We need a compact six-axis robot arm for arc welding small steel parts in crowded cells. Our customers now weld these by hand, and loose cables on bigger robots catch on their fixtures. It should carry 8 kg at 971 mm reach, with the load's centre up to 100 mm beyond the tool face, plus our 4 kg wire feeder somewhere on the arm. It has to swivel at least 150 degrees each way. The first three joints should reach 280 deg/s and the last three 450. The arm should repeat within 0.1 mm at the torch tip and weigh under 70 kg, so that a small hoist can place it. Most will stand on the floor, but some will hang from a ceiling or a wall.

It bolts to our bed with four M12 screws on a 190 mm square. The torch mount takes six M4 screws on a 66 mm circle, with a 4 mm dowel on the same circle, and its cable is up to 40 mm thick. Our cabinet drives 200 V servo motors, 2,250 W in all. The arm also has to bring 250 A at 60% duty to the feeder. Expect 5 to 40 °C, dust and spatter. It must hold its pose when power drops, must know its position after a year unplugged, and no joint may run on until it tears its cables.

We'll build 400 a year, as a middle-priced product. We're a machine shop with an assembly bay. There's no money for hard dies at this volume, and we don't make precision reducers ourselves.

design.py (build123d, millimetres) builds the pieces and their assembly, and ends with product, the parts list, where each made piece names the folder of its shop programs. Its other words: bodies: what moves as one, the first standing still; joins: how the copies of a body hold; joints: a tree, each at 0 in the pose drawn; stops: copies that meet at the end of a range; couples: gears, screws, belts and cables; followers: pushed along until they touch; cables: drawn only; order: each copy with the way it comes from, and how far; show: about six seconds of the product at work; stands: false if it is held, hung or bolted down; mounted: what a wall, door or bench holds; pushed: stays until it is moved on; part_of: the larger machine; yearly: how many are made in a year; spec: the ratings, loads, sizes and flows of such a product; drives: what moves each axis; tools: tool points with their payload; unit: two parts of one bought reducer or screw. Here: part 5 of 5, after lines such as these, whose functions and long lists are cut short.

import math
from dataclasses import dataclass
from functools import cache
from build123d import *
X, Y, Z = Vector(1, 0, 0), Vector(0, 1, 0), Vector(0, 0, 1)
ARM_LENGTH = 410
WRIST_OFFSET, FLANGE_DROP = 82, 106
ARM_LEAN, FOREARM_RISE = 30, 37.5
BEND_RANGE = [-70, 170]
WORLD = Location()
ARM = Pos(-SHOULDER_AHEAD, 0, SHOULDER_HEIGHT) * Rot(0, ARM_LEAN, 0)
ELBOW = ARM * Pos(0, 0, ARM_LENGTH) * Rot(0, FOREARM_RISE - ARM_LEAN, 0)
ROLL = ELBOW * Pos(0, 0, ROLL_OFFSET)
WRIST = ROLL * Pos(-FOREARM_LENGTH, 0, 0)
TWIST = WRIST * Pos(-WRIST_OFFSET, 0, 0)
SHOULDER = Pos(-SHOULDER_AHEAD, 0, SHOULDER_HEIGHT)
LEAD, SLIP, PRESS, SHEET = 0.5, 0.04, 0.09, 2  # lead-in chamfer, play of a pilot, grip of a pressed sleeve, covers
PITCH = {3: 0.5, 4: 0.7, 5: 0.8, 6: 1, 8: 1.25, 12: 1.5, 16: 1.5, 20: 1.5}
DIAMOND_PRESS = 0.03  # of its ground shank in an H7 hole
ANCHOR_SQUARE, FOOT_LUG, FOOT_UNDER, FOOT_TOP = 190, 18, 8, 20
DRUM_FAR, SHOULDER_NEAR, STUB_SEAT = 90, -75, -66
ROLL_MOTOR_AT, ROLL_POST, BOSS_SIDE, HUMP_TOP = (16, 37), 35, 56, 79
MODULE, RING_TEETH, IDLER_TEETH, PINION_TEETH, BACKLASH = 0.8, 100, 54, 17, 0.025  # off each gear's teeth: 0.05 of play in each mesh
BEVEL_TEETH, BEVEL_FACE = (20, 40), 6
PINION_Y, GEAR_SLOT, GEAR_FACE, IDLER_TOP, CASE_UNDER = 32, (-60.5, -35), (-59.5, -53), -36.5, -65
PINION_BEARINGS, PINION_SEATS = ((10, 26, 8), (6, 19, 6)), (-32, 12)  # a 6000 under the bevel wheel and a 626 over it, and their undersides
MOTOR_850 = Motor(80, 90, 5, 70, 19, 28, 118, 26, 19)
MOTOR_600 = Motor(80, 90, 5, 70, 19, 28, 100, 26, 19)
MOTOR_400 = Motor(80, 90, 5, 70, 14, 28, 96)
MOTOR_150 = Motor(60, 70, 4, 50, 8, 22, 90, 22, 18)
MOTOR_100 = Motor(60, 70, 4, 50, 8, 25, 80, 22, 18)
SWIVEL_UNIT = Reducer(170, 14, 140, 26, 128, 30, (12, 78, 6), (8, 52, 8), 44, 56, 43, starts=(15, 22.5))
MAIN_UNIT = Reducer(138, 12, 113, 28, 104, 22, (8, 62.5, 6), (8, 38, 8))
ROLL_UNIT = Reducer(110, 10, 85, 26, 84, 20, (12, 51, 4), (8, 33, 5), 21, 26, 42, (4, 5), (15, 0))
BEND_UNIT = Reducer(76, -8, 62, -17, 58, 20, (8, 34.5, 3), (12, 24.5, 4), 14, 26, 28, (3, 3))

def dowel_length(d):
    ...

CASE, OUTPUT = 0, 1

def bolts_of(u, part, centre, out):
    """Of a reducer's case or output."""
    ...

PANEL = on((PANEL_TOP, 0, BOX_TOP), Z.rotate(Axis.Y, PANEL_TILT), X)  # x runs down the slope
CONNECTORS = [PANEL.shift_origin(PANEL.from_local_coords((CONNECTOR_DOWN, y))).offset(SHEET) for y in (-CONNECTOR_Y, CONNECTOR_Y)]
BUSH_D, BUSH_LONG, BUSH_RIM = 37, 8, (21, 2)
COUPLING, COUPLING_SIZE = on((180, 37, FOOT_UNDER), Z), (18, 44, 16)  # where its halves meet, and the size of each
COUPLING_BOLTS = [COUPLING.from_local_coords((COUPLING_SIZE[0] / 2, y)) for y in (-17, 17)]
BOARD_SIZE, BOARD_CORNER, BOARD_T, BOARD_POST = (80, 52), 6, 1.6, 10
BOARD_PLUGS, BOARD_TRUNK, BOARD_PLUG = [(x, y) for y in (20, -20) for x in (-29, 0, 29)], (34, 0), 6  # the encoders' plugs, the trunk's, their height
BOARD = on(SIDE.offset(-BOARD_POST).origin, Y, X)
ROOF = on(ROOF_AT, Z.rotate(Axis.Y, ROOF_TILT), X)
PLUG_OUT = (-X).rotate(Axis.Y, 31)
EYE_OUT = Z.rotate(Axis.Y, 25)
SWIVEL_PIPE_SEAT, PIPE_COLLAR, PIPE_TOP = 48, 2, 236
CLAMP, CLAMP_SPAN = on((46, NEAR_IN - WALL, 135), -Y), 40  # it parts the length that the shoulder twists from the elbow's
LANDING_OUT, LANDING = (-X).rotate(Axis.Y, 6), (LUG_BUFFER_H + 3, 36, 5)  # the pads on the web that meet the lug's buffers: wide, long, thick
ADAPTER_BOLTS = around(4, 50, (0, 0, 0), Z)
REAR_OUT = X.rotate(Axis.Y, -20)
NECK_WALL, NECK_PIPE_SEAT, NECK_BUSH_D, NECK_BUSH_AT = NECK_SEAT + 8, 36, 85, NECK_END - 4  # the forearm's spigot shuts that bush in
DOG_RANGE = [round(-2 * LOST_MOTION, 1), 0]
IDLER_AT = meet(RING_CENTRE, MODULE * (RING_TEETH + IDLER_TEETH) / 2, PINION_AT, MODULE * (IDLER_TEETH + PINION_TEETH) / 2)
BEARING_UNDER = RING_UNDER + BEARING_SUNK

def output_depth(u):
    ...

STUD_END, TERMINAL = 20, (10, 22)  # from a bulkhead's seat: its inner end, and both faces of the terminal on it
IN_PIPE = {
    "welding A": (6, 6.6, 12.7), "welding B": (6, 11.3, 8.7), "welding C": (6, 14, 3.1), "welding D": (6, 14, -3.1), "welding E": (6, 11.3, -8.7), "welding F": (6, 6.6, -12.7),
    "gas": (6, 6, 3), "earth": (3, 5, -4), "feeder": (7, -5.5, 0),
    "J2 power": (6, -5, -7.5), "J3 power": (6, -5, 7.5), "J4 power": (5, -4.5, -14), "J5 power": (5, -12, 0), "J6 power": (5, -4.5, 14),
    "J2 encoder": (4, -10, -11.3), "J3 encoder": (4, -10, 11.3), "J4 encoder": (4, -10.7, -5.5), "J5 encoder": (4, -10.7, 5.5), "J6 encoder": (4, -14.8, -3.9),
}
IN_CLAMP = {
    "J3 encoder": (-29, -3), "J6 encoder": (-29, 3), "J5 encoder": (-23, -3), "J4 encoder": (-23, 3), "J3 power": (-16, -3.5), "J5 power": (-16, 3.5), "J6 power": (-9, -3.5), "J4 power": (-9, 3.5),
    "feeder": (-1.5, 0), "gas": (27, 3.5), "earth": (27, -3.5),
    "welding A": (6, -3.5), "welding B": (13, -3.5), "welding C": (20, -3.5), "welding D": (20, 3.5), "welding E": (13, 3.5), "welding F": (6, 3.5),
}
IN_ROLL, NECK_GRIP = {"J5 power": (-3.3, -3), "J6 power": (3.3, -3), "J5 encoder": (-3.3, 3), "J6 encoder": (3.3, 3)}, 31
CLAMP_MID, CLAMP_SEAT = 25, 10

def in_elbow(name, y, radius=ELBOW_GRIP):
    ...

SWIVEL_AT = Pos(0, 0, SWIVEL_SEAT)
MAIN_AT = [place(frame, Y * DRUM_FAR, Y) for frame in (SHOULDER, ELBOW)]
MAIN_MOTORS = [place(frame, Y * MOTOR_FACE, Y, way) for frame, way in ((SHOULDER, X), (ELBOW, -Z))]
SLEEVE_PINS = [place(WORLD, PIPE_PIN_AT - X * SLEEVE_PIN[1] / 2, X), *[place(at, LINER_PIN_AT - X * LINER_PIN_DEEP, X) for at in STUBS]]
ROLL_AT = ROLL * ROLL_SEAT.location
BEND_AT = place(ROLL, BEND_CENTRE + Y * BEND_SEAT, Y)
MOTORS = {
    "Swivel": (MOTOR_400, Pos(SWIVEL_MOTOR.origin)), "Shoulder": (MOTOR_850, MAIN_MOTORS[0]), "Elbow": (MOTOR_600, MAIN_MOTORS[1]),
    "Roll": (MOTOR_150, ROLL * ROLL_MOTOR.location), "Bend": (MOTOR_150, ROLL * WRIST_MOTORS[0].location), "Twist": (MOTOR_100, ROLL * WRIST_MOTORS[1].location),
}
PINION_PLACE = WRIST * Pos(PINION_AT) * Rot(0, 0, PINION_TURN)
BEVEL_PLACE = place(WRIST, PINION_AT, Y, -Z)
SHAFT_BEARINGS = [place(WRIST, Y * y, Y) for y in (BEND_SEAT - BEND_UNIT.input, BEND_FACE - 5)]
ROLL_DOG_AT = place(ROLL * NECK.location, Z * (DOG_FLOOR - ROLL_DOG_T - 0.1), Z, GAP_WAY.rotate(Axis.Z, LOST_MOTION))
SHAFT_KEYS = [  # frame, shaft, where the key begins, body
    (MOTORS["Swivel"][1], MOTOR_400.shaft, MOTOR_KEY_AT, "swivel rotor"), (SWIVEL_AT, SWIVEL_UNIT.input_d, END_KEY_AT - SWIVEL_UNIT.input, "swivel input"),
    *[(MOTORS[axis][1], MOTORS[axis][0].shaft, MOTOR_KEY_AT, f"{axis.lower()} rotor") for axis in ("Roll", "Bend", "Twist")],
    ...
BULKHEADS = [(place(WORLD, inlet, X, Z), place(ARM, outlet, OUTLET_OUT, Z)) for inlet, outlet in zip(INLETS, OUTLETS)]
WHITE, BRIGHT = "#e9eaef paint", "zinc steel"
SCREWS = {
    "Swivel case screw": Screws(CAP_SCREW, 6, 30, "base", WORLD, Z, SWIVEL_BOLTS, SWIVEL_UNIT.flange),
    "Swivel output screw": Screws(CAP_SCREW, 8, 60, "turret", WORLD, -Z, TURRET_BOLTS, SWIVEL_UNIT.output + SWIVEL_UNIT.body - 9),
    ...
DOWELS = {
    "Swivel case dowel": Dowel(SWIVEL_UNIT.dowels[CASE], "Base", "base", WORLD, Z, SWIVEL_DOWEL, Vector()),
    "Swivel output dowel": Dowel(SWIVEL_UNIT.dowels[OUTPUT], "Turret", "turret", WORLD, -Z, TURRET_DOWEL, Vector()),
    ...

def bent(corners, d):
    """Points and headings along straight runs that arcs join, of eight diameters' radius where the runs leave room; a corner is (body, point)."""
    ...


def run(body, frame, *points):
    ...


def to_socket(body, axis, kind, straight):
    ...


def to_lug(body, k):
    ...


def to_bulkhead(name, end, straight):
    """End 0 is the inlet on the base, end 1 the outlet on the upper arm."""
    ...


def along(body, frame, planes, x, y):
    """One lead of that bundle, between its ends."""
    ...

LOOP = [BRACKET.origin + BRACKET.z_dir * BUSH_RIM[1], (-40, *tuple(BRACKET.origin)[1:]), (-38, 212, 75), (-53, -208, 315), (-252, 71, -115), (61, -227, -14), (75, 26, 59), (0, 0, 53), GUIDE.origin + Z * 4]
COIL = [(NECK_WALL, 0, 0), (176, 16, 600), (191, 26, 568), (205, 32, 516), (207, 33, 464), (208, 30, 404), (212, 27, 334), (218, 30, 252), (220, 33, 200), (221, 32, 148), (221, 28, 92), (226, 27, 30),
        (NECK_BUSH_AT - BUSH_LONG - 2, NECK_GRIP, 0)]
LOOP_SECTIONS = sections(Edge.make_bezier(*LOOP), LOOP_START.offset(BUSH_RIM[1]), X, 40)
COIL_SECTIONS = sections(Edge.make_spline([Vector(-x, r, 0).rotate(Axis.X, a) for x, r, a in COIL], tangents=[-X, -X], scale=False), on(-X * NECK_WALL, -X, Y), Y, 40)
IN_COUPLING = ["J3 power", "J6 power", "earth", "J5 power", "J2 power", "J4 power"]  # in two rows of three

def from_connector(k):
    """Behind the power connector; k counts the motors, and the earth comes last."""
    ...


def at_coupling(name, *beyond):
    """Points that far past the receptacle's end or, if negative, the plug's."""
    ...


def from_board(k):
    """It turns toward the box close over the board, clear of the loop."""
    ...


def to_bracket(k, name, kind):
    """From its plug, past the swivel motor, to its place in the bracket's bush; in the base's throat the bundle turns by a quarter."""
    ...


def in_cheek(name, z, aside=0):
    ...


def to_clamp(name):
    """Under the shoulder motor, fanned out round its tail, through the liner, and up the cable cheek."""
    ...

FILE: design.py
def from_pipe(axis, name, kind):
    """From the guide to its socket, or to the end of the roll pipe."""
    _, x, y = IN_PIPE[name]
    way = run("base", Pos(x, y), LOOP[-1]) + run("turret", Pos(x, y), Z * (PIPE_TOP + 24))
    if axis == "Shoulder":
        return way + run("turret", SHOULDER, (32, -40, -54) if kind == "power" else (-12, -54, -58)) + to_socket("turret", axis, kind, 22)
    way += to_clamp(name)
    above = CLAMP.origin.Z + 16
    if kind == "earth":
        return way + in_cheek(name, above - 9) + in_cheek(name, above - 1) + to_lug("upper arm", 1)
    if not axis:
        return way + in_cheek(name, above + 40) + to_bulkhead(name, 1, 60 - IN_CLAMP[name][0])
    levels = (CLAMP.origin.Y - CLAMP_MID - IN_CLAMP[name][1], STUB_SEAT - BUSH_LONG, STUB_SEAT - 2, STUB_SEAT + (9 if name == "J3 encoder" else 12))
    way += in_cheek(name, above + 135) + in_cheek(name, ARM_LENGTH - 48, 20) + run("elbow", ELBOW, *[in_elbow(name, y) for y in levels])
    if axis == "Elbow":
        return way + to_socket("elbow", axis, kind, 24 if kind == "power" else 17)
    if axis == "Roll":
        return way + run("elbow", ELBOW, in_elbow(name, -36, 48)) + to_socket("elbow", axis, kind, 25)
    y, z = IN_ROLL[name]
    return way + run("elbow", ELBOW, in_elbow(name, -36, 54)) + run("elbow", ROLL, (-47 + y, y, z)) + run("forearm", ROLL, (-NECK_WALL, y, z))


def from_coil(axis, name, kind):
    """Through the neck's bush to its socket; the bend motor's leads pass round the twist motor."""
    y, z = IN_ROLL[name]
    side, way = math.copysign(1, z), run("forearm", ROLL, *[(-x, NECK_GRIP + y, z) for x in (COIL[-1][0], NECK_BUSH_AT, NECK_BUSH_AT + 10)])
    if axis == "Twist":
        return way + to_socket("forearm", axis, kind, 11)
    return way + run("forearm", ROLL, (-290, 30, side * 35), (-336, 46, side * 37)) + to_socket("forearm", axis, kind, 14)


CABLE_FINISH = {"power": "orange rubber", "encoder": "green rubber", "welding": "black rubber", "feeder": "grey rubber", "gas": "blue plastic", "earth": "#9fc131 plastic"}


def cable(kind, d, through):
    return {"d": d, "finish": CABLE_FINISH[kind], "through": through}


def harness_lead(k, axis, name):
    kind, (d, x, y) = name.split()[bool(axis)], IN_PIPE[name]
    through = bent(to_bracket(k, name, kind), d) + along("base", WORLD, LOOP_SECTIONS, x, y) + bent(from_pipe(axis, name, kind), d)
    if name in IN_ROLL:
        through += along("forearm", ROLL, COIL_SECTIONS, IN_ROLL[name][0], -IN_ROLL[name][1]) + bent(from_coil(axis, name, kind), d)
    return cable(kind, d, through)


def tail(k, name):
    """From the power connector to the coupling."""
    d = IN_PIPE[name][0]
    return cable(name.split()[-1], d, bent(from_connector(k) + at_coupling(name, 32 - 5 * (IN_COUPLING.index(name) // 3), 0.001), d))


SWIVEL_POWER = from_connector(0) + run("base", WORLD, (209, 33, 70)) + to_socket("base", "Swivel", "power", 27)
SWIVEL_ENCODER = from_board(0) + run("base", WORLD, (94, -30, 33), (101, 22, 33)) + to_socket("base", "Swivel", "encoder", 13)
SIGNAL_TRUNK = (run("base", CONNECTORS[0].location, (18, -8, -12), (18, -8, -28)) + run("base", WORLD, (210, -53, 50), (80, -53, 50))
                + run("base", BOARD.location, (*BOARD_TRUNK, 28), (*BOARD_TRUNK, BOARD_T + BOARD_PLUG)))
PROTECTIVE_EARTH = run("base", CONNECTORS[1].location, *[(3, 0, z) for z in (-12, -30)]) + to_lug("base", 0)

# Rails, all from the controller's cabinet, which holds the six servo amplifiers and the two-channel stop chain
# (the stop button opens the amplifiers' contactors and the brake rail; each amplifier trips on its motor's overload):
#   motors    3 x 200 V from each amplifier, through the power connector and its earth contact, with an earth core and a screen in each lead
#             J2 850 W: 4.7 A, 14 A peak; J3 600 W: 3.4 A, 10 A peak; on the 16 A pins, with cores of 0.75 mm2 in the 6 mm leads
#             J1 400 W: 2.4 A, 7 A peak; J4, J5 150 W: 1.3 A, 4 A peak; J6 100 W: 1.1 A, 3.3 A peak; on the 10 A pins, with cores of 0.5 mm2 in the 5 mm leads and J1's 6 mm one
#   earth     2.5 mm2 from that connector to a screw of its own on the panel and on the upper arm; the other links through their motors' earth cores;
#             the base has the brass screw for the site's earth
#   brakes    24 V, 2.1 A from the brake outputs: 0.4 A each for J1 to J3, 0.3 A each for J4 to J6; two more cores of each power lead
#   encoders  5 V, 0.6 A and six RS-485 pairs: signal connector, trunk cable, battery board, one 4 mm lead to each encoder;
#             each screen has a pin of its own on the board, which joins them to the base by its four posts
#   backup    3.6 V, 0.2 mA from the board's 4 Ah lithium cell, in the encoder leads; it keeps the turn counts for two years without mains
#   welding   from the welding supply, socket to socket on the upper arm: 290 A at 60 % duty, 350 A at 40 %, shared by six leads of 10 mm2;
#             bundled and shut in at 50 C they keep 0.5 of their 129 A in free air, which is 385 A at 60 % for the six; the gas hose runs beside them
#   feeder    42 V, 4 A for the wire feeder's motor, with its encoder, the gas valve, the torch's crash switch and the arc's sense wire, which has up to 113 V:
#             twelve screened cores for 300 V, from socket to socket, both for 160 V
# The harness comes apart in the base without unwiring: power and earth at the coupling, the encoders at the board, the rest at their sockets' inner ends.
# Each lead is some 40 mm longer than drawn at the shoulder and the elbow, and lies there in a loose bow
CABLES = [
    *[harness_lead(k, axis, f"J{k + 1} {kind}") for k, axis in enumerate(MOTORS) if k for kind in ("power", "encoder")],
    *[harness_lead(len(MOTORS), None, name) for name in IN_PIPE if not name.startswith("J")],
    *[tail(k, name) for k, name in enumerate([*(f"J{n} power" for n in range(2, 7)), "earth"], 1)],
    *[cable(kind, d, bent(corners, d)) for kind, d, corners in (("power", 6, SWIVEL_POWER), ("encoder", 4, SWIVEL_ENCODER), ("encoder", 6, SIGNAL_TRUNK), ("earth", 3, PROTECTIVE_EARTH))],
]


# ================================================================ product
def copies(name, count=None):
    return [f"{name}-{k + 1}" for k in range(count or len(SCREWS[name].at))]


def one(*names):
    return [n if n[-1].isdigit() and "-" in n else n + "-1" for n in names]


def made(name, material, finish):
    return name, {"folder": name.lower().replace(" ", "_"), "material": material, "finish": finish}


def bought(name, finish, material, grams=None, threads=()):
    return {"bought": name, "finish": finish, "material": material, **({"grams": grams} if grams else {}), **({"threads": list(threads)} if threads else {})}


def thread(d, start, way, length, male=False):
    return {"male": male, "d": d, "pitch": PITCH[d], "from": list(start), "to": list(Vector(start) + way * length)}


def locating_pin(pin):
    size = f"{pin.d}x{dowel_length(pin.d)}"
    if pin.pilot is None:
        return {"bought": f"ISO2338 {size}"}
    return bought(f"hardened and ground diamond locating pin {size}, shank {pin.d + DIAMOND_PRESS:g}, head {pin.d - SLIP:g}", "steel", "bearing steel 100Cr6")


def motor_parts(watts, m, torque, grams):
    name = f"AC servo motor 200 V {watts} W, {m.square} square, {torque} Nm rated and three times that at peak, 6500 rpm at most, with 24 V brake and absolute encoder"
    parts = (("Stator", "dark grey paint", 0.575), ("Brake", "aluminium", 0.24), ("Encoder", "black plastic", 0.015), ("Rotor", "steel", 0.17))
    tapped_end = [thread(5, Z * MOTOR_600.shaft_length, -Z, 12)] * (m.shaft == MOTOR_600.shaft)
    return {f"{part} {watts} W": bought(name, finish, "steel", round(grams * share), tapped_end * (part == "Rotor")) for part, finish, share in parts}


def reducer_parts(axis, third, name, u, grams):
    case = [thread(5, p - Z * u.body, Z, 12) for p in ADAPTER_BOLTS] if u is MAIN_UNIT else []
    output = [thread(u.output_bolts[2], p, -Z, output_depth(u)) for p in bolts_of(u, OUTPUT, Z * u.output, Z)] if u is not SWIVEL_UNIT else []
    shares = (0.29, 0.64, 0.07) if u is SWIVEL_UNIT else (0.45, 0.42, 0.13)
    parts = zip(("reducer case", "reducer output", third), ("blackened steel", "steel", "steel"), shares, (case, output, ()))
    return {f"{axis} {part}": bought(name, finish, "steel", round(share * grams), threads) for part, finish, share, threads in parts}


def connector_parts(names, insert):
    name = f"heavy-duty connector size 10B, bulkhead housing with two levers, {insert}"
    return {n: bought(name, *rest) for n, rest in zip(names, (("#b9d3e2 paint", "aluminium", 130), ("grey plastic", "PC", 60), ("black plastic", "PA6", 4)))}


def bearing_parts(name, size, grams):
    return {f"{name} {ring} ring": bought(size, "steel", "bearing steel 100Cr6", g) for ring, g in zip(("inner", "outer"), grams)}


def motor_of(watts, k=1):
    return [f"{part} {watts} W-{k}" for part in ("Stator", "Brake", "Encoder")]


def rings(name, k=1):
    return [f"{name} inner ring-{k}", f"{name} outer ring-{k}"]


def way(frame, direction):
    return [round(v, 5) for v in Plane(frame).from_local_coords(direction) - frame.position]


def spot(frame, point=(0, 0, 0)):
    return [round(v, 3) for v in Plane(frame).from_local_coords(Vector(point))]


def put(names, frame=WORLD, side=Z, travel=30):
    return {"put": [n if n[0] == "@" else one(n)[0] for n in ([names] if isinstance(names, str) else names)], "from": way(frame, side), "travel": travel}


def first(*names):
    return {"put": one(*names)}


def drive_in(*names, more=2):
    return [{"put": copies(n), "from": [round(v, 5) for v in SCREWS[n].way], "travel": SCREWS[n].length + more} for n in names]


def press_in(*names):
    return [put(n, DOWELS[n].frame, DOWELS[n].out, dowel_length(DOWELS[n].d)) for n in names]


def from_the_side(name):
    """Two pairs of screws along the roll axis, above and below it."""
    return [{"put": copies(name)[k:k + 2], "path": [way(ROLL, -X * (SCREWS[name].length + 2)), way(ROLL, Z * up)]} for k, up in ((0, 40), (2, -40))]


KEY_NAMES = copies("Swivel key", 2) + copies("Wrist key", 6) + copies("Arm key", 2)


def key_in(body):
    return next(put(name, at, X, 6) for name, (at, _, _, its_body) in zip(KEY_NAMES, SHAFT_KEYS) if its_body == body)


def group(name, *steps):
    return {"group": name, "steps": list(steps)}


def lay(name):
    return {"put": one(name), "in_place": "wound"}  # an endless belt, looped over its pulleys while the motor's plate is slack


def bulkheads(k, opening):
    """The terminal comes from inside, through that opening."""
    at = BULKHEADS[0][k - 1]
    return [put([f"{name}-{k}" for name in ("Welding socket", "Gas fitting", "Feeder socket")], at, Z, STUD_END + 5), {"put": [f"Welding terminal-{k}"], "path": [way(at, -Z * 22), list(opening)]}]


def hinge(name, parent, child, at, limits=None, axis=Z):
    return {"name": name, "type": "hinge", "on": parent, "moves": child, "at": spot(at), "axis": way(at, axis), **({"range": limits} if limits else {})}


def main_drive(axis, watts, k):
    at = MAIN_MOTORS[k - 1]
    motor = group(f"{axis} motor", first(*motor_of(watts), f"Rotor {watts} W"), key_in(f"{axis.lower()} rotor"))
    return group(f"{axis} drive", first(f"{axis} reducer case", f"{axis} reducer output", f"{axis} reducer input"), put(f"Motor adapter-{k}", at, -Z, 10),
                 *drive_in(f"{axis} adapter screw"), motor, put(f"@{axis} motor", at, -Z, 35), *drive_in(f"{axis} motor screw"),
                 *drive_in(f"{axis} shaft screw", more=25))


def belt_motor(axis, watts, k, plate, pulley_copy):
    at = MOTORS[axis][1]
    return group(f"{axis} motor", first(plate), put([*motor_of(watts, k), f"Rotor {watts} W-{k}"], at, -Z, 35), *drive_in(f"{axis} motor screw"),
                 key_in(f"{axis.lower()} rotor"), put(pulley_copy, at, Z, 30), *drive_in(f"{axis} motor set screw"))


CAST, BAR, SHEET_ALU, SHEET_STEEL, PLATE = "aluminium A356", "aluminium 6061-T6", "aluminium 5052-H32", "steel DC01", "mild steel S235"
GEAR_STEEL, ACETAL, BLACK = "alloy steel 42CrMo4", "acetal (POM)", "blackened steel"
POWER_CONNECTOR, SIGNAL_CONNECTOR = ("Connector housing", "Connector insert", "Lever grip"), ("Signal housing", "Signal insert", "Signal grip")
COUPLING_NAME = "latching in-line coupling, 40 poles 250 V 15 A, with leading earth contact"
RATIO = {"swivel": 59, "shoulder": 115, "elbow": 69, "roll": 50, "bend": 50}  # of the reducers; with the belts 99.8, 115, 69, 62.5, 62.5, and 32.4 on the twist

PIECES = {
    **dict(made(n, CAST, WHITE) for n in ("Base", "Turret", "Drive cheek", "Cable cheek", "Elbow housing", "Neck", "Forearm", "Forearm cover", "Wrist housing")),
    **dict(made(n, SHEET_ALU, WHITE) for n in ("Cheek cover", "Drive cover", "Hatch", "Roof lid", "Elbow lid", "Forearm lid", "Wrist cap", "Gear case lid")),
    **dict(made(n, SHEET_STEEL, WHITE) for n in ("Connector panel", "Roll tab")),
    **dict(made(n, PLATE, WHITE) for n in ("Origin plate", "Tag plate", "Origin block")),
    **dict(made(n, PLATE, BRIGHT) for n in ("Swivel motor plate", "Roll motor plate", "Wrist motor plate")),
    **dict(made(n, "structural steel S355", BLACK) for n in ("Swivel stop", "Roll dog")),
    **dict([made("Swivel dog", GEAR_STEEL, BLACK), made("Shoulder buffer core", GEAR_STEEL, WHITE), made("Elbow buffer core", GEAR_STEEL, WHITE)]),
    **dict(made(n, BAR, "aluminium") for n in ("Motor adapter", "Cheek stub", "Pinion bush", "Roll carrier", "Mounting strip", "Harness bracket", "Swivel motor pulley", "Swivel input pulley",
                                               "Wrist motor pulley", "Wrist input pulley", "Twist motor pulley", "Twist shaft pulley")),
    **dict(made(n, GEAR_STEEL, "steel") for n in ("Ring gear", "Idler gear", "Idler pin", "Pinion shaft", "Twist shaft")),
    **dict(made(n, ACETAL, "black plastic") for n in ("Swivel pipe", "Roll pipe", "Wrist liner", "Shoulder liner", "Elbow liner", "Harness guide")),
    **dict([made("Floor plate", SHEET_STEEL, BRIGHT), made("Box lid", SHEET_STEEL, "#6f7185 paint"), made("Side plate", SHEET_STEEL, "#33344a paint"),
            made("Tool flange", "steel C45", BLACK), made("Retaining ring", BAR, WHITE),
            made("Roll stop pin", "steel C45", BRIGHT), made("Battery board", "FR4", "green")]),
    **motor_parts(850, MOTOR_850, 2.7, 3100), **motor_parts(600, MOTOR_600, 1.91, 2500), **motor_parts(400, MOTOR_400, 1.27, 2000),
    **motor_parts(150, MOTOR_150, 0.48, 1000), **motor_parts(100, MOTOR_100, 0.32, 780),
    **reducer_parts("Swivel", "reducer input", "hollow cycloidal reducer 170 mm, 59:1, 260 Nm rated, 650 Nm peak, sealed, with angular contact bearings", SWIVEL_UNIT, 5200),
    **reducer_parts("Shoulder", "reducer input", "cycloidal reducer 138 mm, 115:1, 260 Nm rated, 650 Nm peak, sealed, with crossed roller bearing", MAIN_UNIT, 3300),
    **reducer_parts("Elbow", "reducer input", "cycloidal reducer 138 mm, 69:1, 260 Nm rated, 650 Nm peak, sealed, with crossed roller bearing", MAIN_UNIT, 3300),
    **reducer_parts("Roll", "wave generator", "hollow strain wave reducer size 25, 50:1, 39 Nm rated, 98 Nm peak, sealed, with crossed roller bearing for 258 Nm of tilt", ROLL_UNIT, 1700),
    **reducer_parts("Bend", "wave generator", "hollow high-torque strain wave reducer size 17, 50:1, 21 Nm rated, 44 Nm peak, sealed, with crossed roller bearing", BEND_UNIT, 650),
    **bearing_parts("Cheek bearing", "sealed ball bearing 6816-2RS C3, 80 x 100 x 10", (60, 90)),
    **bearing_parts("Flange bearing", "sealed crossed roller bearing RA7008UU, 70 x 86 x 8", (40, 60)),
    **bearing_parts("Shaft bearing", "shielded ball bearing 688-2Z C3, 8 x 16 x 5", (1.2, 2.4)),
    **{f"{name} bearing {ring} ring": {"bought": f"BEARING {size}"} for name, size in (("Pinion", 6000), ("Bush", 626), ("Idler", 698)) for ring in ("inner", "outer")},
    "Bevel shim": bought("shim ring 20 x 26, from a set of 0.1 to 0.3 in steps of 0.01", "steel", "spring steel", 0.3),
    "Idler spacer": bought("ground spacer ring 8 x 11 x 1.5", "steel", "steel", 0.5),
    "Idler sleeve": bought("ground spacer sleeve 8 x 11 x 11", "steel", "steel", 4),
    "Twist spacer": bought("ground spacer ring 8 x 10 x 1.4", "steel", "steel", 0.3),
    "Swivel key": bought("parallel key DIN 6885 A 5 x 5 x 12", "steel", "steel C45", 2),
    "Wrist key": bought("parallel key DIN 6885 A 2 x 2 x 8", "steel", "steel C45", 0.2),
    "Arm key": bought("parallel key DIN 6885 A 6 x 6 x 18", "steel", "steel C45", 5),
    "Web dowel": {"bought": "ISO2338 6x16"},
    "Gear pin": bought("slotted spring pin ISO 8752 3 x 14, heavy duty, 3.3 to 3.5 across before fitting", "steel", "spring steel", 0.5),
    "Sleeve pin": bought("slotted spring pin ISO 13337 4 x 10, light duty", "steel", "spring steel", 0.4),
    "Bevel pinion": bought("hardened bevel gear, module 0.8, 20 teeth, lapped with its mate, with cross hole", "steel", "steel", 13),
    "Bevel wheel": bought("hardened bevel gear, module 0.8, 40 teeth, lapped with its mate, with cross hole", "steel", "steel", 32),
    "Swivel belt": bought("timing belt HTD 500-5M-9", "black rubber", "rubber CR", 18),
    "Roll belt": bought("timing belt HTD 189-3M-6", "black rubber", "rubber CR", 3),
    "Bend belt": bought("timing belt HTD 330-3M-6", "black rubber", "rubber CR", 5),
    "Twist belt": bought("timing belt HTD 444-3M-6", "black rubber", "rubber CR", 7),
    "Liner seal": bought("radial shaft seal G 55 x 63 x 5, NBR on steel", "black rubber", "rubber NBR", 6),
    "Sealing cap": bought("end cap seal 35 x 6, NBR on steel", "black rubber", "rubber NBR", 8),
    # Just past the controller's limits the shoulder lands on Buffer-1 or on the lug's buffers, and the elbow on Buffer-2 or, with Buffer-3, on the fold buffer.
    # The arm buffer and the collar screws keep the threads for the user's own stops, which narrow a range.
    "Buffer": bought("urethane sleeve 18 x 22 x 16, 95 Shore A", WHITE, "TPU", 2.5),
    "Fold buffer": bought("stop 22 x 16, steel with a urethane tyre", WHITE, "steel", 32),
    "Stop pad": bought("urethane pad 25 x 9 x 2, 95 Shore A", "black rubber", "TPU", 0.5),
    "Landing pad": bought("urethane pad 36 x 12 x 5, 95 Shore A", WHITE, "TPU", 2.3),
    "Lug buffer": bought("stop 22 x 9, steel with a urethane tyre", WHITE, "steel", 17),
    "Arm buffer": bought("stop 18 x 14, steel with a urethane tyre", "black plastic", "steel", 19),
    "Vent plug": bought("screw plug M8 with collar", WHITE, "steel", 3, [thread(8, (0, 0, 0), -Z, 5, True)]),
    "Eye plug": bought("screw plug M8 x 8 with collar", WHITE, "steel", 4, [thread(8, (0, 0, 0), -Z, 8, True)]),
    "Hub plug": bought("screw plug M12x1.5 with sealing collar", BRIGHT, "steel", 12, [thread(12, (0, 0, 0), -Z, 8, True)]),
    "Board post": bought("hexagon spacer M4 x 10, tapped through", "brass", "brass", 3, [thread(4, (0, 0, 0), Z, BOARD_POST)]),
    "Roll post": bought("hexagon spacer M4 x 35 with stud", BRIGHT, "steel", 11, [thread(4, Z * ROLL_POST, -Z, 10), thread(4, (0, 0, 0), -Z, 8, True)]),
    "Harness bush": bought("slit strain relief grommet 37 mm for nineteen cables", "black rubber", "rubber NBR", 10),
    "Elbow bush": bought("slit strain relief grommet 64 mm for eight cables", "black rubber", "rubber NBR", 30),
    "Neck bush": bought("slit strain relief grommet 85 mm for four cables", "black rubber", "rubber NBR", 54),
    "Harness clamp": bought("split clamp block for seventeen cables", "black plastic", "PA6", 28),
    "Harness receptacle": bought(COUPLING_NAME, "grey plastic", "PA6", 22, [thread(4, COUPLING.to_local_coords(p), Z, 10) for p in COUPLING_BOLTS]),
    "Harness plug": bought(COUPLING_NAME, "grey plastic", "PA6", 20),
    **connector_parts(POWER_CONNECTOR, "modular male insert with 8 pins of 400 V 16 A and 24 of 250 V 10 A"),
    **connector_parts(SIGNAL_CONNECTOR, "coded female insert with 42 gold-plated sockets and a screen clamp"),
    "Welding socket": bought("insulated welding current socket 350 A, M20x1.5", "black plastic", "brass", 60, [thread(20, (0, 0, 0), -Z, 8, True)]),
    "Welding terminal": bought("insulated clamp terminal for a 16 mm stud and six leads of 10 mm2", "black plastic", "brass", 30),
    "Gas fitting": bought("push-in bulkhead fitting for 6 mm hose, M12x1.5", "brass", "brass", 20, [thread(12, (0, 0, 0), -Z, 8, True)]),
    "Feeder socket": bought("keyed circular feed-through socket, 12 poles 160 V 8 A, screened, with its plug inside, M20x1.5", "nickel", "brass", 45, [thread(20, (0, 0, 0), -Z, 8, True)]),
    "Anchor bolt": {**bought("cap screw M12 with captive washers, drawn down to the cell's bed", BLACK, "steel", 65, [{**thread(12, (0, 0, 0), -Z, FOOT_TOP, True), "pitch": 1.75}]), "hosted": True},  # M12 x 45, 20 deep in the bed
    **{n: {"bought": "CLINCH M4"} for n in ("Panel nut", "Earth nut", "Hatch nut")},
    "Earth lug": bought("crimped ring terminal M4, 2.5 mm2", "tin", "copper", 1),
    "Earth washer": {"bought": "ISO7089 M6", "finish": "brass"},
    "Roll stop washer": {"bought": "ISO7089 M6", "finish": WHITE},
    **{name: locating_pin(pin) for name, pin in DOWELS.items()},
    **{name: {"bought": f"{s.standard} M{s.d}x{s.length}", "finish": s.finish} for name, s in SCREWS.items()},
}
PIECES["Roll stop pin"]["threads"] = [thread(6, -Z * 2.5, -Z, 6.5, True)]

BODIES = {
    "base": [],
    "turret": one("Turret", "Swivel pipe", "Harness bush-2", "Roof lid", "Swivel dog", "Origin block", "Vent plug", "Lug buffer-1", "Lug buffer-2", "Buffer-1", "Swivel reducer output", "Shoulder reducer case",
                  "Shoulder buffer core", *copies("Eye plug", 2), "Shoulder liner", *copies("Sleeve pin", 2), "Motor adapter-1", "Cheek stub-1", "Cheek bearing inner ring-1", *motor_of(850)),
    "upper arm": one("Drive cheek", "Cable cheek", "Cheek cover", "Drive cover", "Hatch", "Mounting strip", "Arm buffer", "Fold buffer", *copies("Landing pad", 2), "Earth lug-2", *copies("Hatch nut", 3), *copies("Hub plug", 2), "Shoulder reducer output", "Elbow reducer output",
                     "Welding socket-2", "Welding terminal-2", "Gas fitting-2", "Feeder socket-2", "Web dowel", "Harness clamp", *copies("Cheek bearing outer ring", 2)),
    "elbow": one("Elbow housing", "Elbow lid", "Elbow reducer case", "Motor adapter-2", "Cheek stub-2", "Cheek bearing inner ring-2", "Buffer-2", "Buffer-3", "Roll tab", "Roll stop pin", "Roll stop washer",
                 *copies("Elbow buffer core", 2), "Elbow liner", "Sleeve pin-3", "Elbow bush", "Roll carrier", "Roll motor plate", "Roll reducer case", "Roll belt", *copies("Roll post", 3), *motor_of(600), *motor_of(150)),
    "forearm": one("Neck", "Roll pipe", "Neck bush", "Roll reducer output", "Forearm", "Forearm cover", "Forearm lid", "Bend reducer case", "Bend belt", "Twist belt", *copies("Wrist motor plate", 2), *motor_of(150, 2), *motor_of(100)),
    "wrist": one("Wrist housing", "Bend reducer output", "Wrist cap", "Gear case lid", "Sealing cap", "Retaining ring", "Flange bearing outer ring", "Liner seal", "Idler pin", "Idler spacer", "Idler sleeve",
                 *copies("Idler bearing inner ring", 2), "Shaft bearing outer ring-2", "Bevel shim", "Pinion bearing outer ring", "Pinion bush", "Bush bearing outer ring"),
    "flange": one("Tool flange", "Ring gear", "Wrist liner", "Flange bearing inner ring"),
    "roll dog": one("Roll dog"),
    "swivel input": one("Swivel reducer input", "Swivel input pulley"),
    "swivel rotor": one("Rotor 400 W", "Swivel motor pulley"),
    "shoulder rotor": one("Rotor 850 W", "Shoulder reducer input"),
    "elbow rotor": one("Rotor 600 W", "Elbow reducer input"),
    "roll input": one("Roll wave generator", "Wrist input pulley-1"),
    "roll rotor": one("Rotor 150 W", "Wrist motor pulley-1"),
    "bend input": one("Bend wave generator", "Wrist input pulley-2", "Shaft bearing outer ring-1"),
    "bend rotor": one("Rotor 150 W-2", "Wrist motor pulley-2"),
    "idler": one("Idler gear", *copies("Idler bearing outer ring", 2)),
    "pinion": one("Pinion shaft", "Bevel wheel", "Gear pin-2", "Pinion bearing inner ring", "Bush bearing inner ring"),
    "twist shaft": one("Twist shaft", "Bevel pinion", "Gear pin-1", "Twist spacer", "Twist shaft pulley", *copies("Shaft bearing inner ring", 2)),
    "twist rotor": one("Rotor 100 W", "Twist motor pulley"),
}
for screw_name, screws in SCREWS.items():
    BODIES[screws.body] += copies(screw_name)
for dowel_name, dowel in DOWELS.items():
    BODIES[dowel.body] += one(dowel_name)
for key_name, (*_, key_body) in zip(KEY_NAMES, SHAFT_KEYS):
    BODIES[key_body].append(key_name)

ORDER = [
    first("Base"),
    group("swivel reducer", first("Swivel reducer case", "Swivel reducer output", "Swivel reducer input"), key_in("swivel input"), put("Swivel input pulley", side=-Z, travel=20), *drive_in("Swivel input set screw")),
    *press_in("Swivel case dowel"), put("@swivel reducer", travel=80), *drive_in("Swivel case screw"),
    group("swivel pipe", first("Swivel pipe"), put("Sleeve pin-1", side=X, travel=12), put("Harness bush-2", travel=12)),
    group("turret", first("Turret"), *press_in("Swivel output dowel", "Shoulder case dowel"), put("@swivel pipe", side=-Z), put("Swivel dog", side=-Z), *drive_in("Dog screw"), put("Origin block", side=-Y),
          put(["Lug buffer-1", "Shoulder buffer core"], side=-Y, travel=35), put("Buffer-1", side=-Y), put("Lug buffer-2", side=Y), put("Vent plug", side=PLUG_OUT, travel=10), put(copies("Eye plug", 2), side=EYE_OUT, travel=12),
          *drive_in("Origin block screw", "Near lug screw", "Far lug screw", "Shoulder buffer screw", "Turret blanking screw")),
    group("swivel stop", first("Swivel stop"), put("Stop pad-1", side=-Y, travel=5), put("Stop pad-2", side=Y, travel=5)), put("@swivel stop"), *drive_in("Swivel stop screw"),
    put("@turret", travel=100), *drive_in("Swivel output screw"),
    belt_motor("Swivel", 400, 1, "Swivel motor plate", "Swivel motor pulley"), put("@Swivel motor", side=-Z, travel=160), lay("Swivel belt"), *drive_in("Swivel plate screw"),
    put("Box lid", side=X), *drive_in("Box lid screw"),
    main_drive("Shoulder", 850, 1), put("@Shoulder drive", side=Y, travel=160), *drive_in("Shoulder case screw"),
    *[group(f"stub {k}", first(f"Cheek stub-{k}"), put(rings("Cheek bearing", k), side=-Y, travel=15), put(liner, side=side, travel=40), put(f"Sleeve pin-{k + 1}", SLEEVE_PINS[k], Z, 12))
      for k, liner, side in ((1, "Shoulder liner", Y), (2, "Elbow liner", -Y))],
    put("@stub 1", side=-Y), *drive_in("Shoulder stub screw"),
    put("Roof lid", side=ROOF.z_dir, travel=10), *drive_in("Roof screw"),
    group("drive cheek", first("Drive cheek"), *press_in("Shoulder output dowel", "Elbow output dowel", "Web diamond pin"), put("Web dowel", side=-Y, travel=15), put(copies("Landing pad", 2), ARM, LANDING_OUT, 8)),
    put("@drive cheek", side=Y, travel=210), *drive_in("Shoulder output screw"),
    belt_motor("Roll", 150, 1, "Roll motor plate", "Wrist motor pulley-1"),

    group("roll drive", first("Roll carrier"), *press_in("Roll case dowel"), put(["Roll reducer case", "Roll reducer output", "Roll wave generator"], ROLL, -X, 50), *drive_in("Roll case screw"),
          key_in("roll input"), put("Wrist input pulley-1", ROLL, X, 15), *drive_in("Roll input set screw"), put(copies("Roll post", 3), ROLL, X, 12), put("@Roll motor", ROLL, X), lay("Roll belt"), *drive_in("Roll plate screw")),
    main_drive("Elbow", 600, 2),
    group("elbow", first("Elbow housing"), *press_in("Carrier dowel", "Elbow case dowel"), {"put": ["@roll drive"], "path": [way(ROLL, -X * 20), way(ROLL, Vector(0, -7, -21)), way(ROLL, -X * 130)]}, *drive_in("Carrier screw"),
          put("@Elbow drive", side=Y, travel=150), *drive_in("Elbow case screw"), put("@stub 2", side=-Y), *drive_in("Elbow stub screw"),
          put(copies("Elbow buffer core", 2), side=-Y), put(["Buffer-2", "Buffer-3", "Roll tab"], side=-Y), put(["Roll stop pin", "Roll stop washer"], ELBOW, -X, 15),
          *drive_in("Elbow buffer screw", "Tab screw", "Roll stop screw")),
    put("@elbow", side=-Y, travel=200), *drive_in("Elbow output screw"), put(copies("Hub plug", 2), side=Y, travel=12),
    group("cable cheek", first("Cable cheek"), put("Fold buffer", side=Y, travel=5), *drive_in("Fold buffer screw"), *bulkheads(2, -Y * 40)),
    put("@cable cheek", side=-Y), *drive_in("Web screw"), put("Arm buffer", ARM, -Z, 5), *drive_in("Arm buffer screw"),
    group("neck", first("Neck"), *press_in("Neck dowel", "Forearm dowel"), put("Roll pipe", ROLL, X), put("Roll dog", ROLL, X, 80),
          *drive_in("Roll origin screw"), *from_the_side("Collar screw")), put("@neck", ROLL, -X, 80), *drive_in("Neck screw"), put("Neck bush", ROLL, -X, 15),
    group("idler", first("Idler gear"), put(rings("Idler bearing", 1), WRIST, -Z, 10), put("Idler sleeve", WRIST, Z, 20), put(rings("Idler bearing", 2), WRIST, Z, 10)),
    group("bush", first("Pinion bush"), put(rings("Bush bearing"), WRIST, -Z, 10)),
    group("pinion", first("Pinion shaft"), put(rings("Pinion bearing"), WRIST, Z, 55), put("Bevel wheel", WRIST, Z, 45), put("Gear pin-2", PINION_PLACE, X, 18), put("@bush", WRIST, Z, 10)),
    group("flange", first("Tool flange"), *press_in("Ring gear dowel"), put(rings("Flange bearing"), WRIST, Z, 15), put("Wrist liner", WRIST, Z, 30), put("Ring gear", WRIST, Z, 45), *drive_in("Ring gear screw")),
    group("wrist", first("Wrist housing"), *press_in("Hub dowel", "Retainer dowel"), put("Liner seal", WRIST, -Z, 50), put("@idler", WRIST, Y, 55), put("Idler spacer", WRIST, Y, 35), put("Idler pin", WRIST, -Z, 70),
          put("Bevel shim", WRIST, Z, 85), put("@pinion", WRIST, Z, 105), put("Sealing cap", WRIST, Z, 20),
          put("@flange", WRIST, -Z, 55), put("Retaining ring", WRIST, -Z, 20), put("Wrist cap", WRIST, -Y, 5), *drive_in("Retainer screw", "Wrist cap screw"), *drive_in("Idler set screw", "Bush set screw", more=20)),
    # The bend reducer is gripped by its output flange, so that no press force passes its crossed roller bearing.
    group("bend reducer", first("Bend reducer output", "Bend reducer case", "Bend wave generator"), put(rings("Shaft bearing", 1), side=-Y, travel=10), put("Twist shaft", side=Y, travel=70),
          put(rings("Shaft bearing", 2), side=Y, travel=25), put("Bevel pinion", side=Y, travel=20), key_in("bend input"), put("Wrist input pulley-2", side=-Y, travel=25),
          put("Twist spacer", side=-Y, travel=15), key_in("twist shaft"), put("Twist shaft pulley", side=-Y, travel=15), put("Gear pin-1", BEVEL_PLACE, X, 18), *drive_in("Bend input set screw", "Twist shaft set screw")),
    belt_motor("Bend", 150, 2, "Wrist motor plate-1", "Wrist motor pulley-2"), belt_motor("Twist", 100, 1, "Wrist motor plate-2", "Twist motor pulley"),
    group("forearm", first("Forearm"), *press_in("Bend case dowel"), put("@bend reducer", side=-Y, travel=60), *drive_in("Bend case screw"), put("@wrist", side=Y, travel=70), *drive_in("Hub screw"),
          put("Gear case lid", side=Y, travel=5), *drive_in("Case lid screw"), put("@Bend motor", side=-Y, travel=90), put("@Twist motor", side=-Y, travel=90),
          lay("Bend belt"), lay("Twist belt"), *drive_in("Wrist plate screw")),
    put("@forearm", ROLL, -X, 20),
    *from_the_side("Forearm screw"),
    put("Elbow bush", side=-Y, travel=55), put("Harness clamp", side=-Y, travel=45), put("Earth lug-2", side=-Y, travel=45), *drive_in("Clamp screw", "Arm lug screw"),
    put("Forearm cover", side=-Y, travel=40), put("Forearm lid", side=Y, travel=5), put("Elbow lid", ELBOW, REAR_OUT, 5), *drive_in("Forearm cover screw", "Forearm lid screw", "Elbow lid screw"),
    group("cheek cover", first("Cheek cover"), put(copies("Hatch nut", 3), side=Y, travel=5), put("Mounting strip", side=Y, travel=5), *drive_in("Mounting strip screw")),
    put("@cheek cover", side=-Y, travel=15), put("Hatch", side=-Y, travel=5), put("Drive cover", side=Y, travel=5), *drive_in("Cheek cover screw", "Hatch screw", "Drive cover screw"),
    group("battery", first("Side plate"), put(copies("Board post", 4), side=Y, travel=5), *drive_in("Board post screw"), put("Battery board", side=Y, travel=5), *drive_in("Board screw")),
    put("@battery", side=-Y, travel=50), *drive_in("Side plate screw"),
    group("panel", first("Connector panel"), put([*copies("Panel nut", 8), "Earth lug-1"], side=-PANEL.z_dir, travel=5), put("Earth nut", side=PANEL.z_dir, travel=5), *drive_in("Panel lug screw")),
    put("@panel", side=PANEL.z_dir, travel=10), *drive_in("Panel screw"),
    *[put([housing, insert, *copies(grip, 2)], side=PANEL.z_dir, travel=20) for housing, insert, grip in (POWER_CONNECTOR, SIGNAL_CONNECTOR)], *drive_in("Connector screw"),
    *bulkheads(1, -Z * 70), put(["Origin plate", "Tag plate", "Earth washer"], side=-Y, travel=15),
    *drive_in("Origin plate screw", "Tag screw", "Earth screw", "Box screw"),
    group("floor", first("Floor plate"), put("Harness bracket", travel=5), *drive_in("Bracket screw"), put("Harness bush-1", side=-X, travel=12), put("Harness guide", travel=5),
          put(["Harness receptacle", "Harness plug"], travel=5), *drive_in("Guide screw", "Coupling screw")),
    put("@floor", side=-Z, travel=130), *drive_in("Floor screw"),
    *[{"put": copies("Anchor bolt", 4)[k::2], "path": [[0, 0, 50], [0, side * 60, 0]]} for k, side in enumerate((-1, 1))],
]

product = {
    "name": "Six-axis arc welding robot arm, 8 kg, 971 mm",
    "yearly": 400,
    "pieces": PIECES,
    "bodies": BODIES,
    "joins": [[*one(a, b), "press"] for a, b in (
        ("Harness bush-1", "Harness bracket"), ("Harness bush-2", "Swivel pipe"), ("Elbow bush", "Elbow liner"), ("Neck bush", "Neck"), ("Shoulder liner", "Cheek stub-1"), ("Elbow liner", "Cheek stub-2"),
        *[(n, "Connector panel") for n in [*copies("Panel nut", 8), "Earth nut"]], *[(n, "Cheek cover") for n in copies("Hatch nut", 3)], ("Gear pin-1", "Twist shaft"), ("Gear pin-2", "Pinion shaft"),
        ("Gear pin-1", "Bevel pinion"), ("Gear pin-2", "Bevel wheel"), ("Sleeve pin-1", "Swivel pipe"), ("Sleeve pin-2", "Cheek stub-1"), ("Sleeve pin-3", "Cheek stub-2"),
        ("Buffer-1", "Shoulder buffer core"), ("Buffer-2", "Elbow buffer core-1"), ("Buffer-3", "Elbow buffer core-2"),
        ("Swivel pipe", "Turret"), ("Roll pipe", "Neck"), ("Wrist liner", "Tool flange"), ("Sealing cap", "Wrist housing"), ("Liner seal", "Wrist housing"),
        ("Idler bearing outer ring-1", "Idler gear"), ("Idler bearing outer ring-2", "Idler gear"), *[(name, pin.held_by) for name, pin in DOWELS.items()],
        ("Web dowel", "Drive cheek"), ("Cheek bearing inner ring-1", "Cheek stub-1"), ("Cheek bearing inner ring-2", "Cheek stub-2"),
        ("Shaft bearing outer ring-1", "Bend wave generator"), ("Shaft bearing outer ring-2", "Bend reducer output"), ("Shaft bearing inner ring-2", "Twist shaft"),
        ("Pinion bearing inner ring", "Pinion shaft"), ("Bush bearing inner ring", "Pinion shaft"), ("Bush bearing outer ring", "Pinion bush"))]
    + [[pad, *one(seat), "glue"] for name, seat in (("Stop pad", "Swivel stop"), ("Landing pad", "Drive cheek")) for pad in copies(name, 2)]
    + [[f"Welding terminal-{k}", f"Welding socket-{k}", "clamp"] for k in (1, 2)],
    # On a wall the swivel's drive holds the stretched arm only within 20 degrees of plumb, and the controller keeps it there.
    "joints": [
        hinge("swivel", "base", "turret", SWIVEL_AT, [-170, 170]),
        hinge("shoulder", "turret", "upper arm", MAIN_AT[0], [-150 - ARM_LEAN, 75 - ARM_LEAN]),
        hinge("elbow", "upper arm", "elbow", MAIN_AT[1], [-77, 148]),
        hinge("roll", "elbow", "forearm", ROLL_AT, [-190, 190]),
        hinge("bend", "forearm", "wrist", BEND_AT, BEND_RANGE),
        hinge("twist", "wrist", "flange", TWIST * Pos(0, 0, BEARING_UNDER + 4), [-360, 360]),
        hinge("roll dog", "forearm", "roll dog", ROLL_DOG_AT, DOG_RANGE),
        hinge("swivel input", "base", "swivel input", SWIVEL_AT),
        hinge("swivel rotor", "base", "swivel rotor", MOTORS["Swivel"][1]),
        hinge("shoulder rotor", "turret", "shoulder rotor", MAIN_MOTORS[0]),
        hinge("elbow rotor", "elbow", "elbow rotor", MAIN_MOTORS[1]),
        hinge("roll input", "elbow", "roll input", ROLL_AT),
        hinge("roll rotor", "elbow", "roll rotor", MOTORS["Roll"][1]),
        hinge("bend input", "forearm", "bend input", BEND_AT),
        hinge("bend rotor", "forearm", "bend rotor", MOTORS["Bend"][1], axis=-Z),
        hinge("idler", "wrist", "idler", WRIST * Pos(IDLER_AT + Z * sum(GEAR_SLOT) / 2)),
        hinge("pinion", "wrist", "pinion", PINION_PLACE * Pos(0, 0, PINION_SEATS[0])),
        hinge("twist shaft", "wrist", "twist shaft", SHAFT_BEARINGS[1]),
        hinge("twist rotor", "forearm", "twist rotor", MOTORS["Twist"][1], axis=-Z),
    ],
    "followers": [{"joint": "roll dog", "between": one("Roll dog", "Roll stop pin"), "pushed": True}],  # with the dog at either end of its gap, the pin stops the roll
    "stops": [{"joint": joint, "at": at, "between": one(a, b)} for joint, at, a, b in (
        ("swivel", 170.8, "Swivel dog", "Stop pad-1"), ("swivel", -170.8, "Swivel dog", "Stop pad-2"), ("shoulder", 46.3, "Cable cheek", "Buffer-1"), ("shoulder", -182.3, "Landing pad-1", "Lug buffer-1"),
        ("elbow", 149.7, "Buffer-2", "Cable cheek"), ("elbow", -78.2, "Buffer-3", "Fold buffer"), *[("roll dog", end, "Roll dog", "Neck") for end in DOG_RANGE])],
    "couples": [
        {"follows": "swivel input", "drive": "swivel", "ratio": -RATIO["swivel"], "between": one("Swivel reducer input", "Swivel reducer output"), "unit": True},
        {"follows": "swivel rotor", "drive": "swivel input", "between": one("Swivel motor pulley", "Swivel input pulley"), "belt": "Swivel belt-1"},
        {"follows": "shoulder rotor", "drive": "shoulder", "ratio": -RATIO["shoulder"], "between": one("Shoulder reducer input", "Shoulder reducer output"), "unit": True},
        {"follows": "elbow rotor", "drive": "elbow", "ratio": RATIO["elbow"], "between": one("Elbow reducer input", "Elbow reducer output"), "unit": True},
        {"follows": "roll input", "drive": "roll", "ratio": -RATIO["roll"], "between": one("Roll wave generator", "Roll reducer output"), "unit": True},
        {"follows": "roll rotor", "drive": "roll input", "between": one("Wrist motor pulley-1", "Wrist input pulley-1"), "belt": "Roll belt-1"},
        {"follows": "bend input", "drive": "bend", "ratio": -RATIO["bend"], "between": one("Bend wave generator", "Bend reducer output"), "unit": True},
        {"follows": "bend rotor", "drive": "bend input", "between": one("Wrist motor pulley-2", "Wrist input pulley-2"), "belt": "Bend belt-1"},
        {"follows": "idler", "drive": "twist", "ratio": -RING_TEETH / IDLER_TEETH, "between": one("Idler gear", "Ring gear")},
        {"follows": "pinion", "drive": "idler", "ratio": -IDLER_TEETH / PINION_TEETH, "between": one("Pinion shaft", "Idler gear")},
        {"follows": "twist shaft", "drive": "pinion", "ratio": -BEVEL_TEETH[1] / BEVEL_TEETH[0], "between": one("Bevel pinion", "Bevel wheel")},
        {"follows": "twist rotor", "drive": "twist shaft", "between": one("Twist motor pulley", "Twist shaft pulley"), "belt": "Twist belt-1"},  # the bend turns this belt too, which the controller cancels
    ],
    "drives": [  # motor torque x ratio x efficiency, which is 0.85 for a cycloidal reducer or the twist's gears, 0.8 with a belt, and 0.7 for a strain wave reducer with its belt
        {"joint": "swivel", "by": ["Stator 400 W-1", "Rotor 400 W-1"], "rated": 101, "peak": 300, "speed": 326, "brake": True},
        {"joint": "shoulder", "by": ["Stator 850 W-1", "Rotor 850 W-1"], "rated": 260, "peak": 600, "speed": 326, "brake": True},
        {"joint": "elbow", "by": ["Stator 600 W-1", "Rotor 600 W-1"], "rated": 112, "peak": 330, "speed": 510, "brake": True},
        {"joint": "roll", "by": ["Stator 150 W-1", "Rotor 150 W-1"], "rated": 21, "peak": 56, "speed": 518, "brake": True},
        {"joint": "bend", "by": ["Stator 150 W-2", "Rotor 150 W-2"], "rated": 21, "peak": 44, "speed": 518, "brake": True},
        {"joint": "twist", "by": ["Stator 100 W-1", "Rotor 100 W-1"], "rated": 8.8, "peak": 18, "speed": 1040, "brake": True, "with": "bend"},
    ],
    "tools": [{"on": "Tool flange-1", "at": spot(TWIST, -Z * FLANGE_DROP), "payload_kg": 8}],
    "cables": CABLES,
    "order": ORDER,
    "show": [
        {"move": {"swivel": -35, "shoulder": -55, "elbow": -5, "bend": 22}, "seconds": 1.4},
        {"move": {"swivel": 35, "shoulder": -55, "elbow": -5, "bend": 22, "twist": 200}, "seconds": 2, "steady": True},
        {"move": {"swivel": 35, "shoulder": -30, "elbow": -20, "roll": 70, "bend": 80, "twist": -180}, "seconds": 1.4},
        {"move": {"swivel": 0, "shoulder": 0, "elbow": 0, "roll": 0, "bend": 0, "twist": 0}, "seconds": 1.4},
    ],
    "stands": False,
    "mounted": ["Base-1"],
    "part_of": "arc welding cell",
    "spec": {"grams": 56000, "volts": 200, "watts": 2250},
}
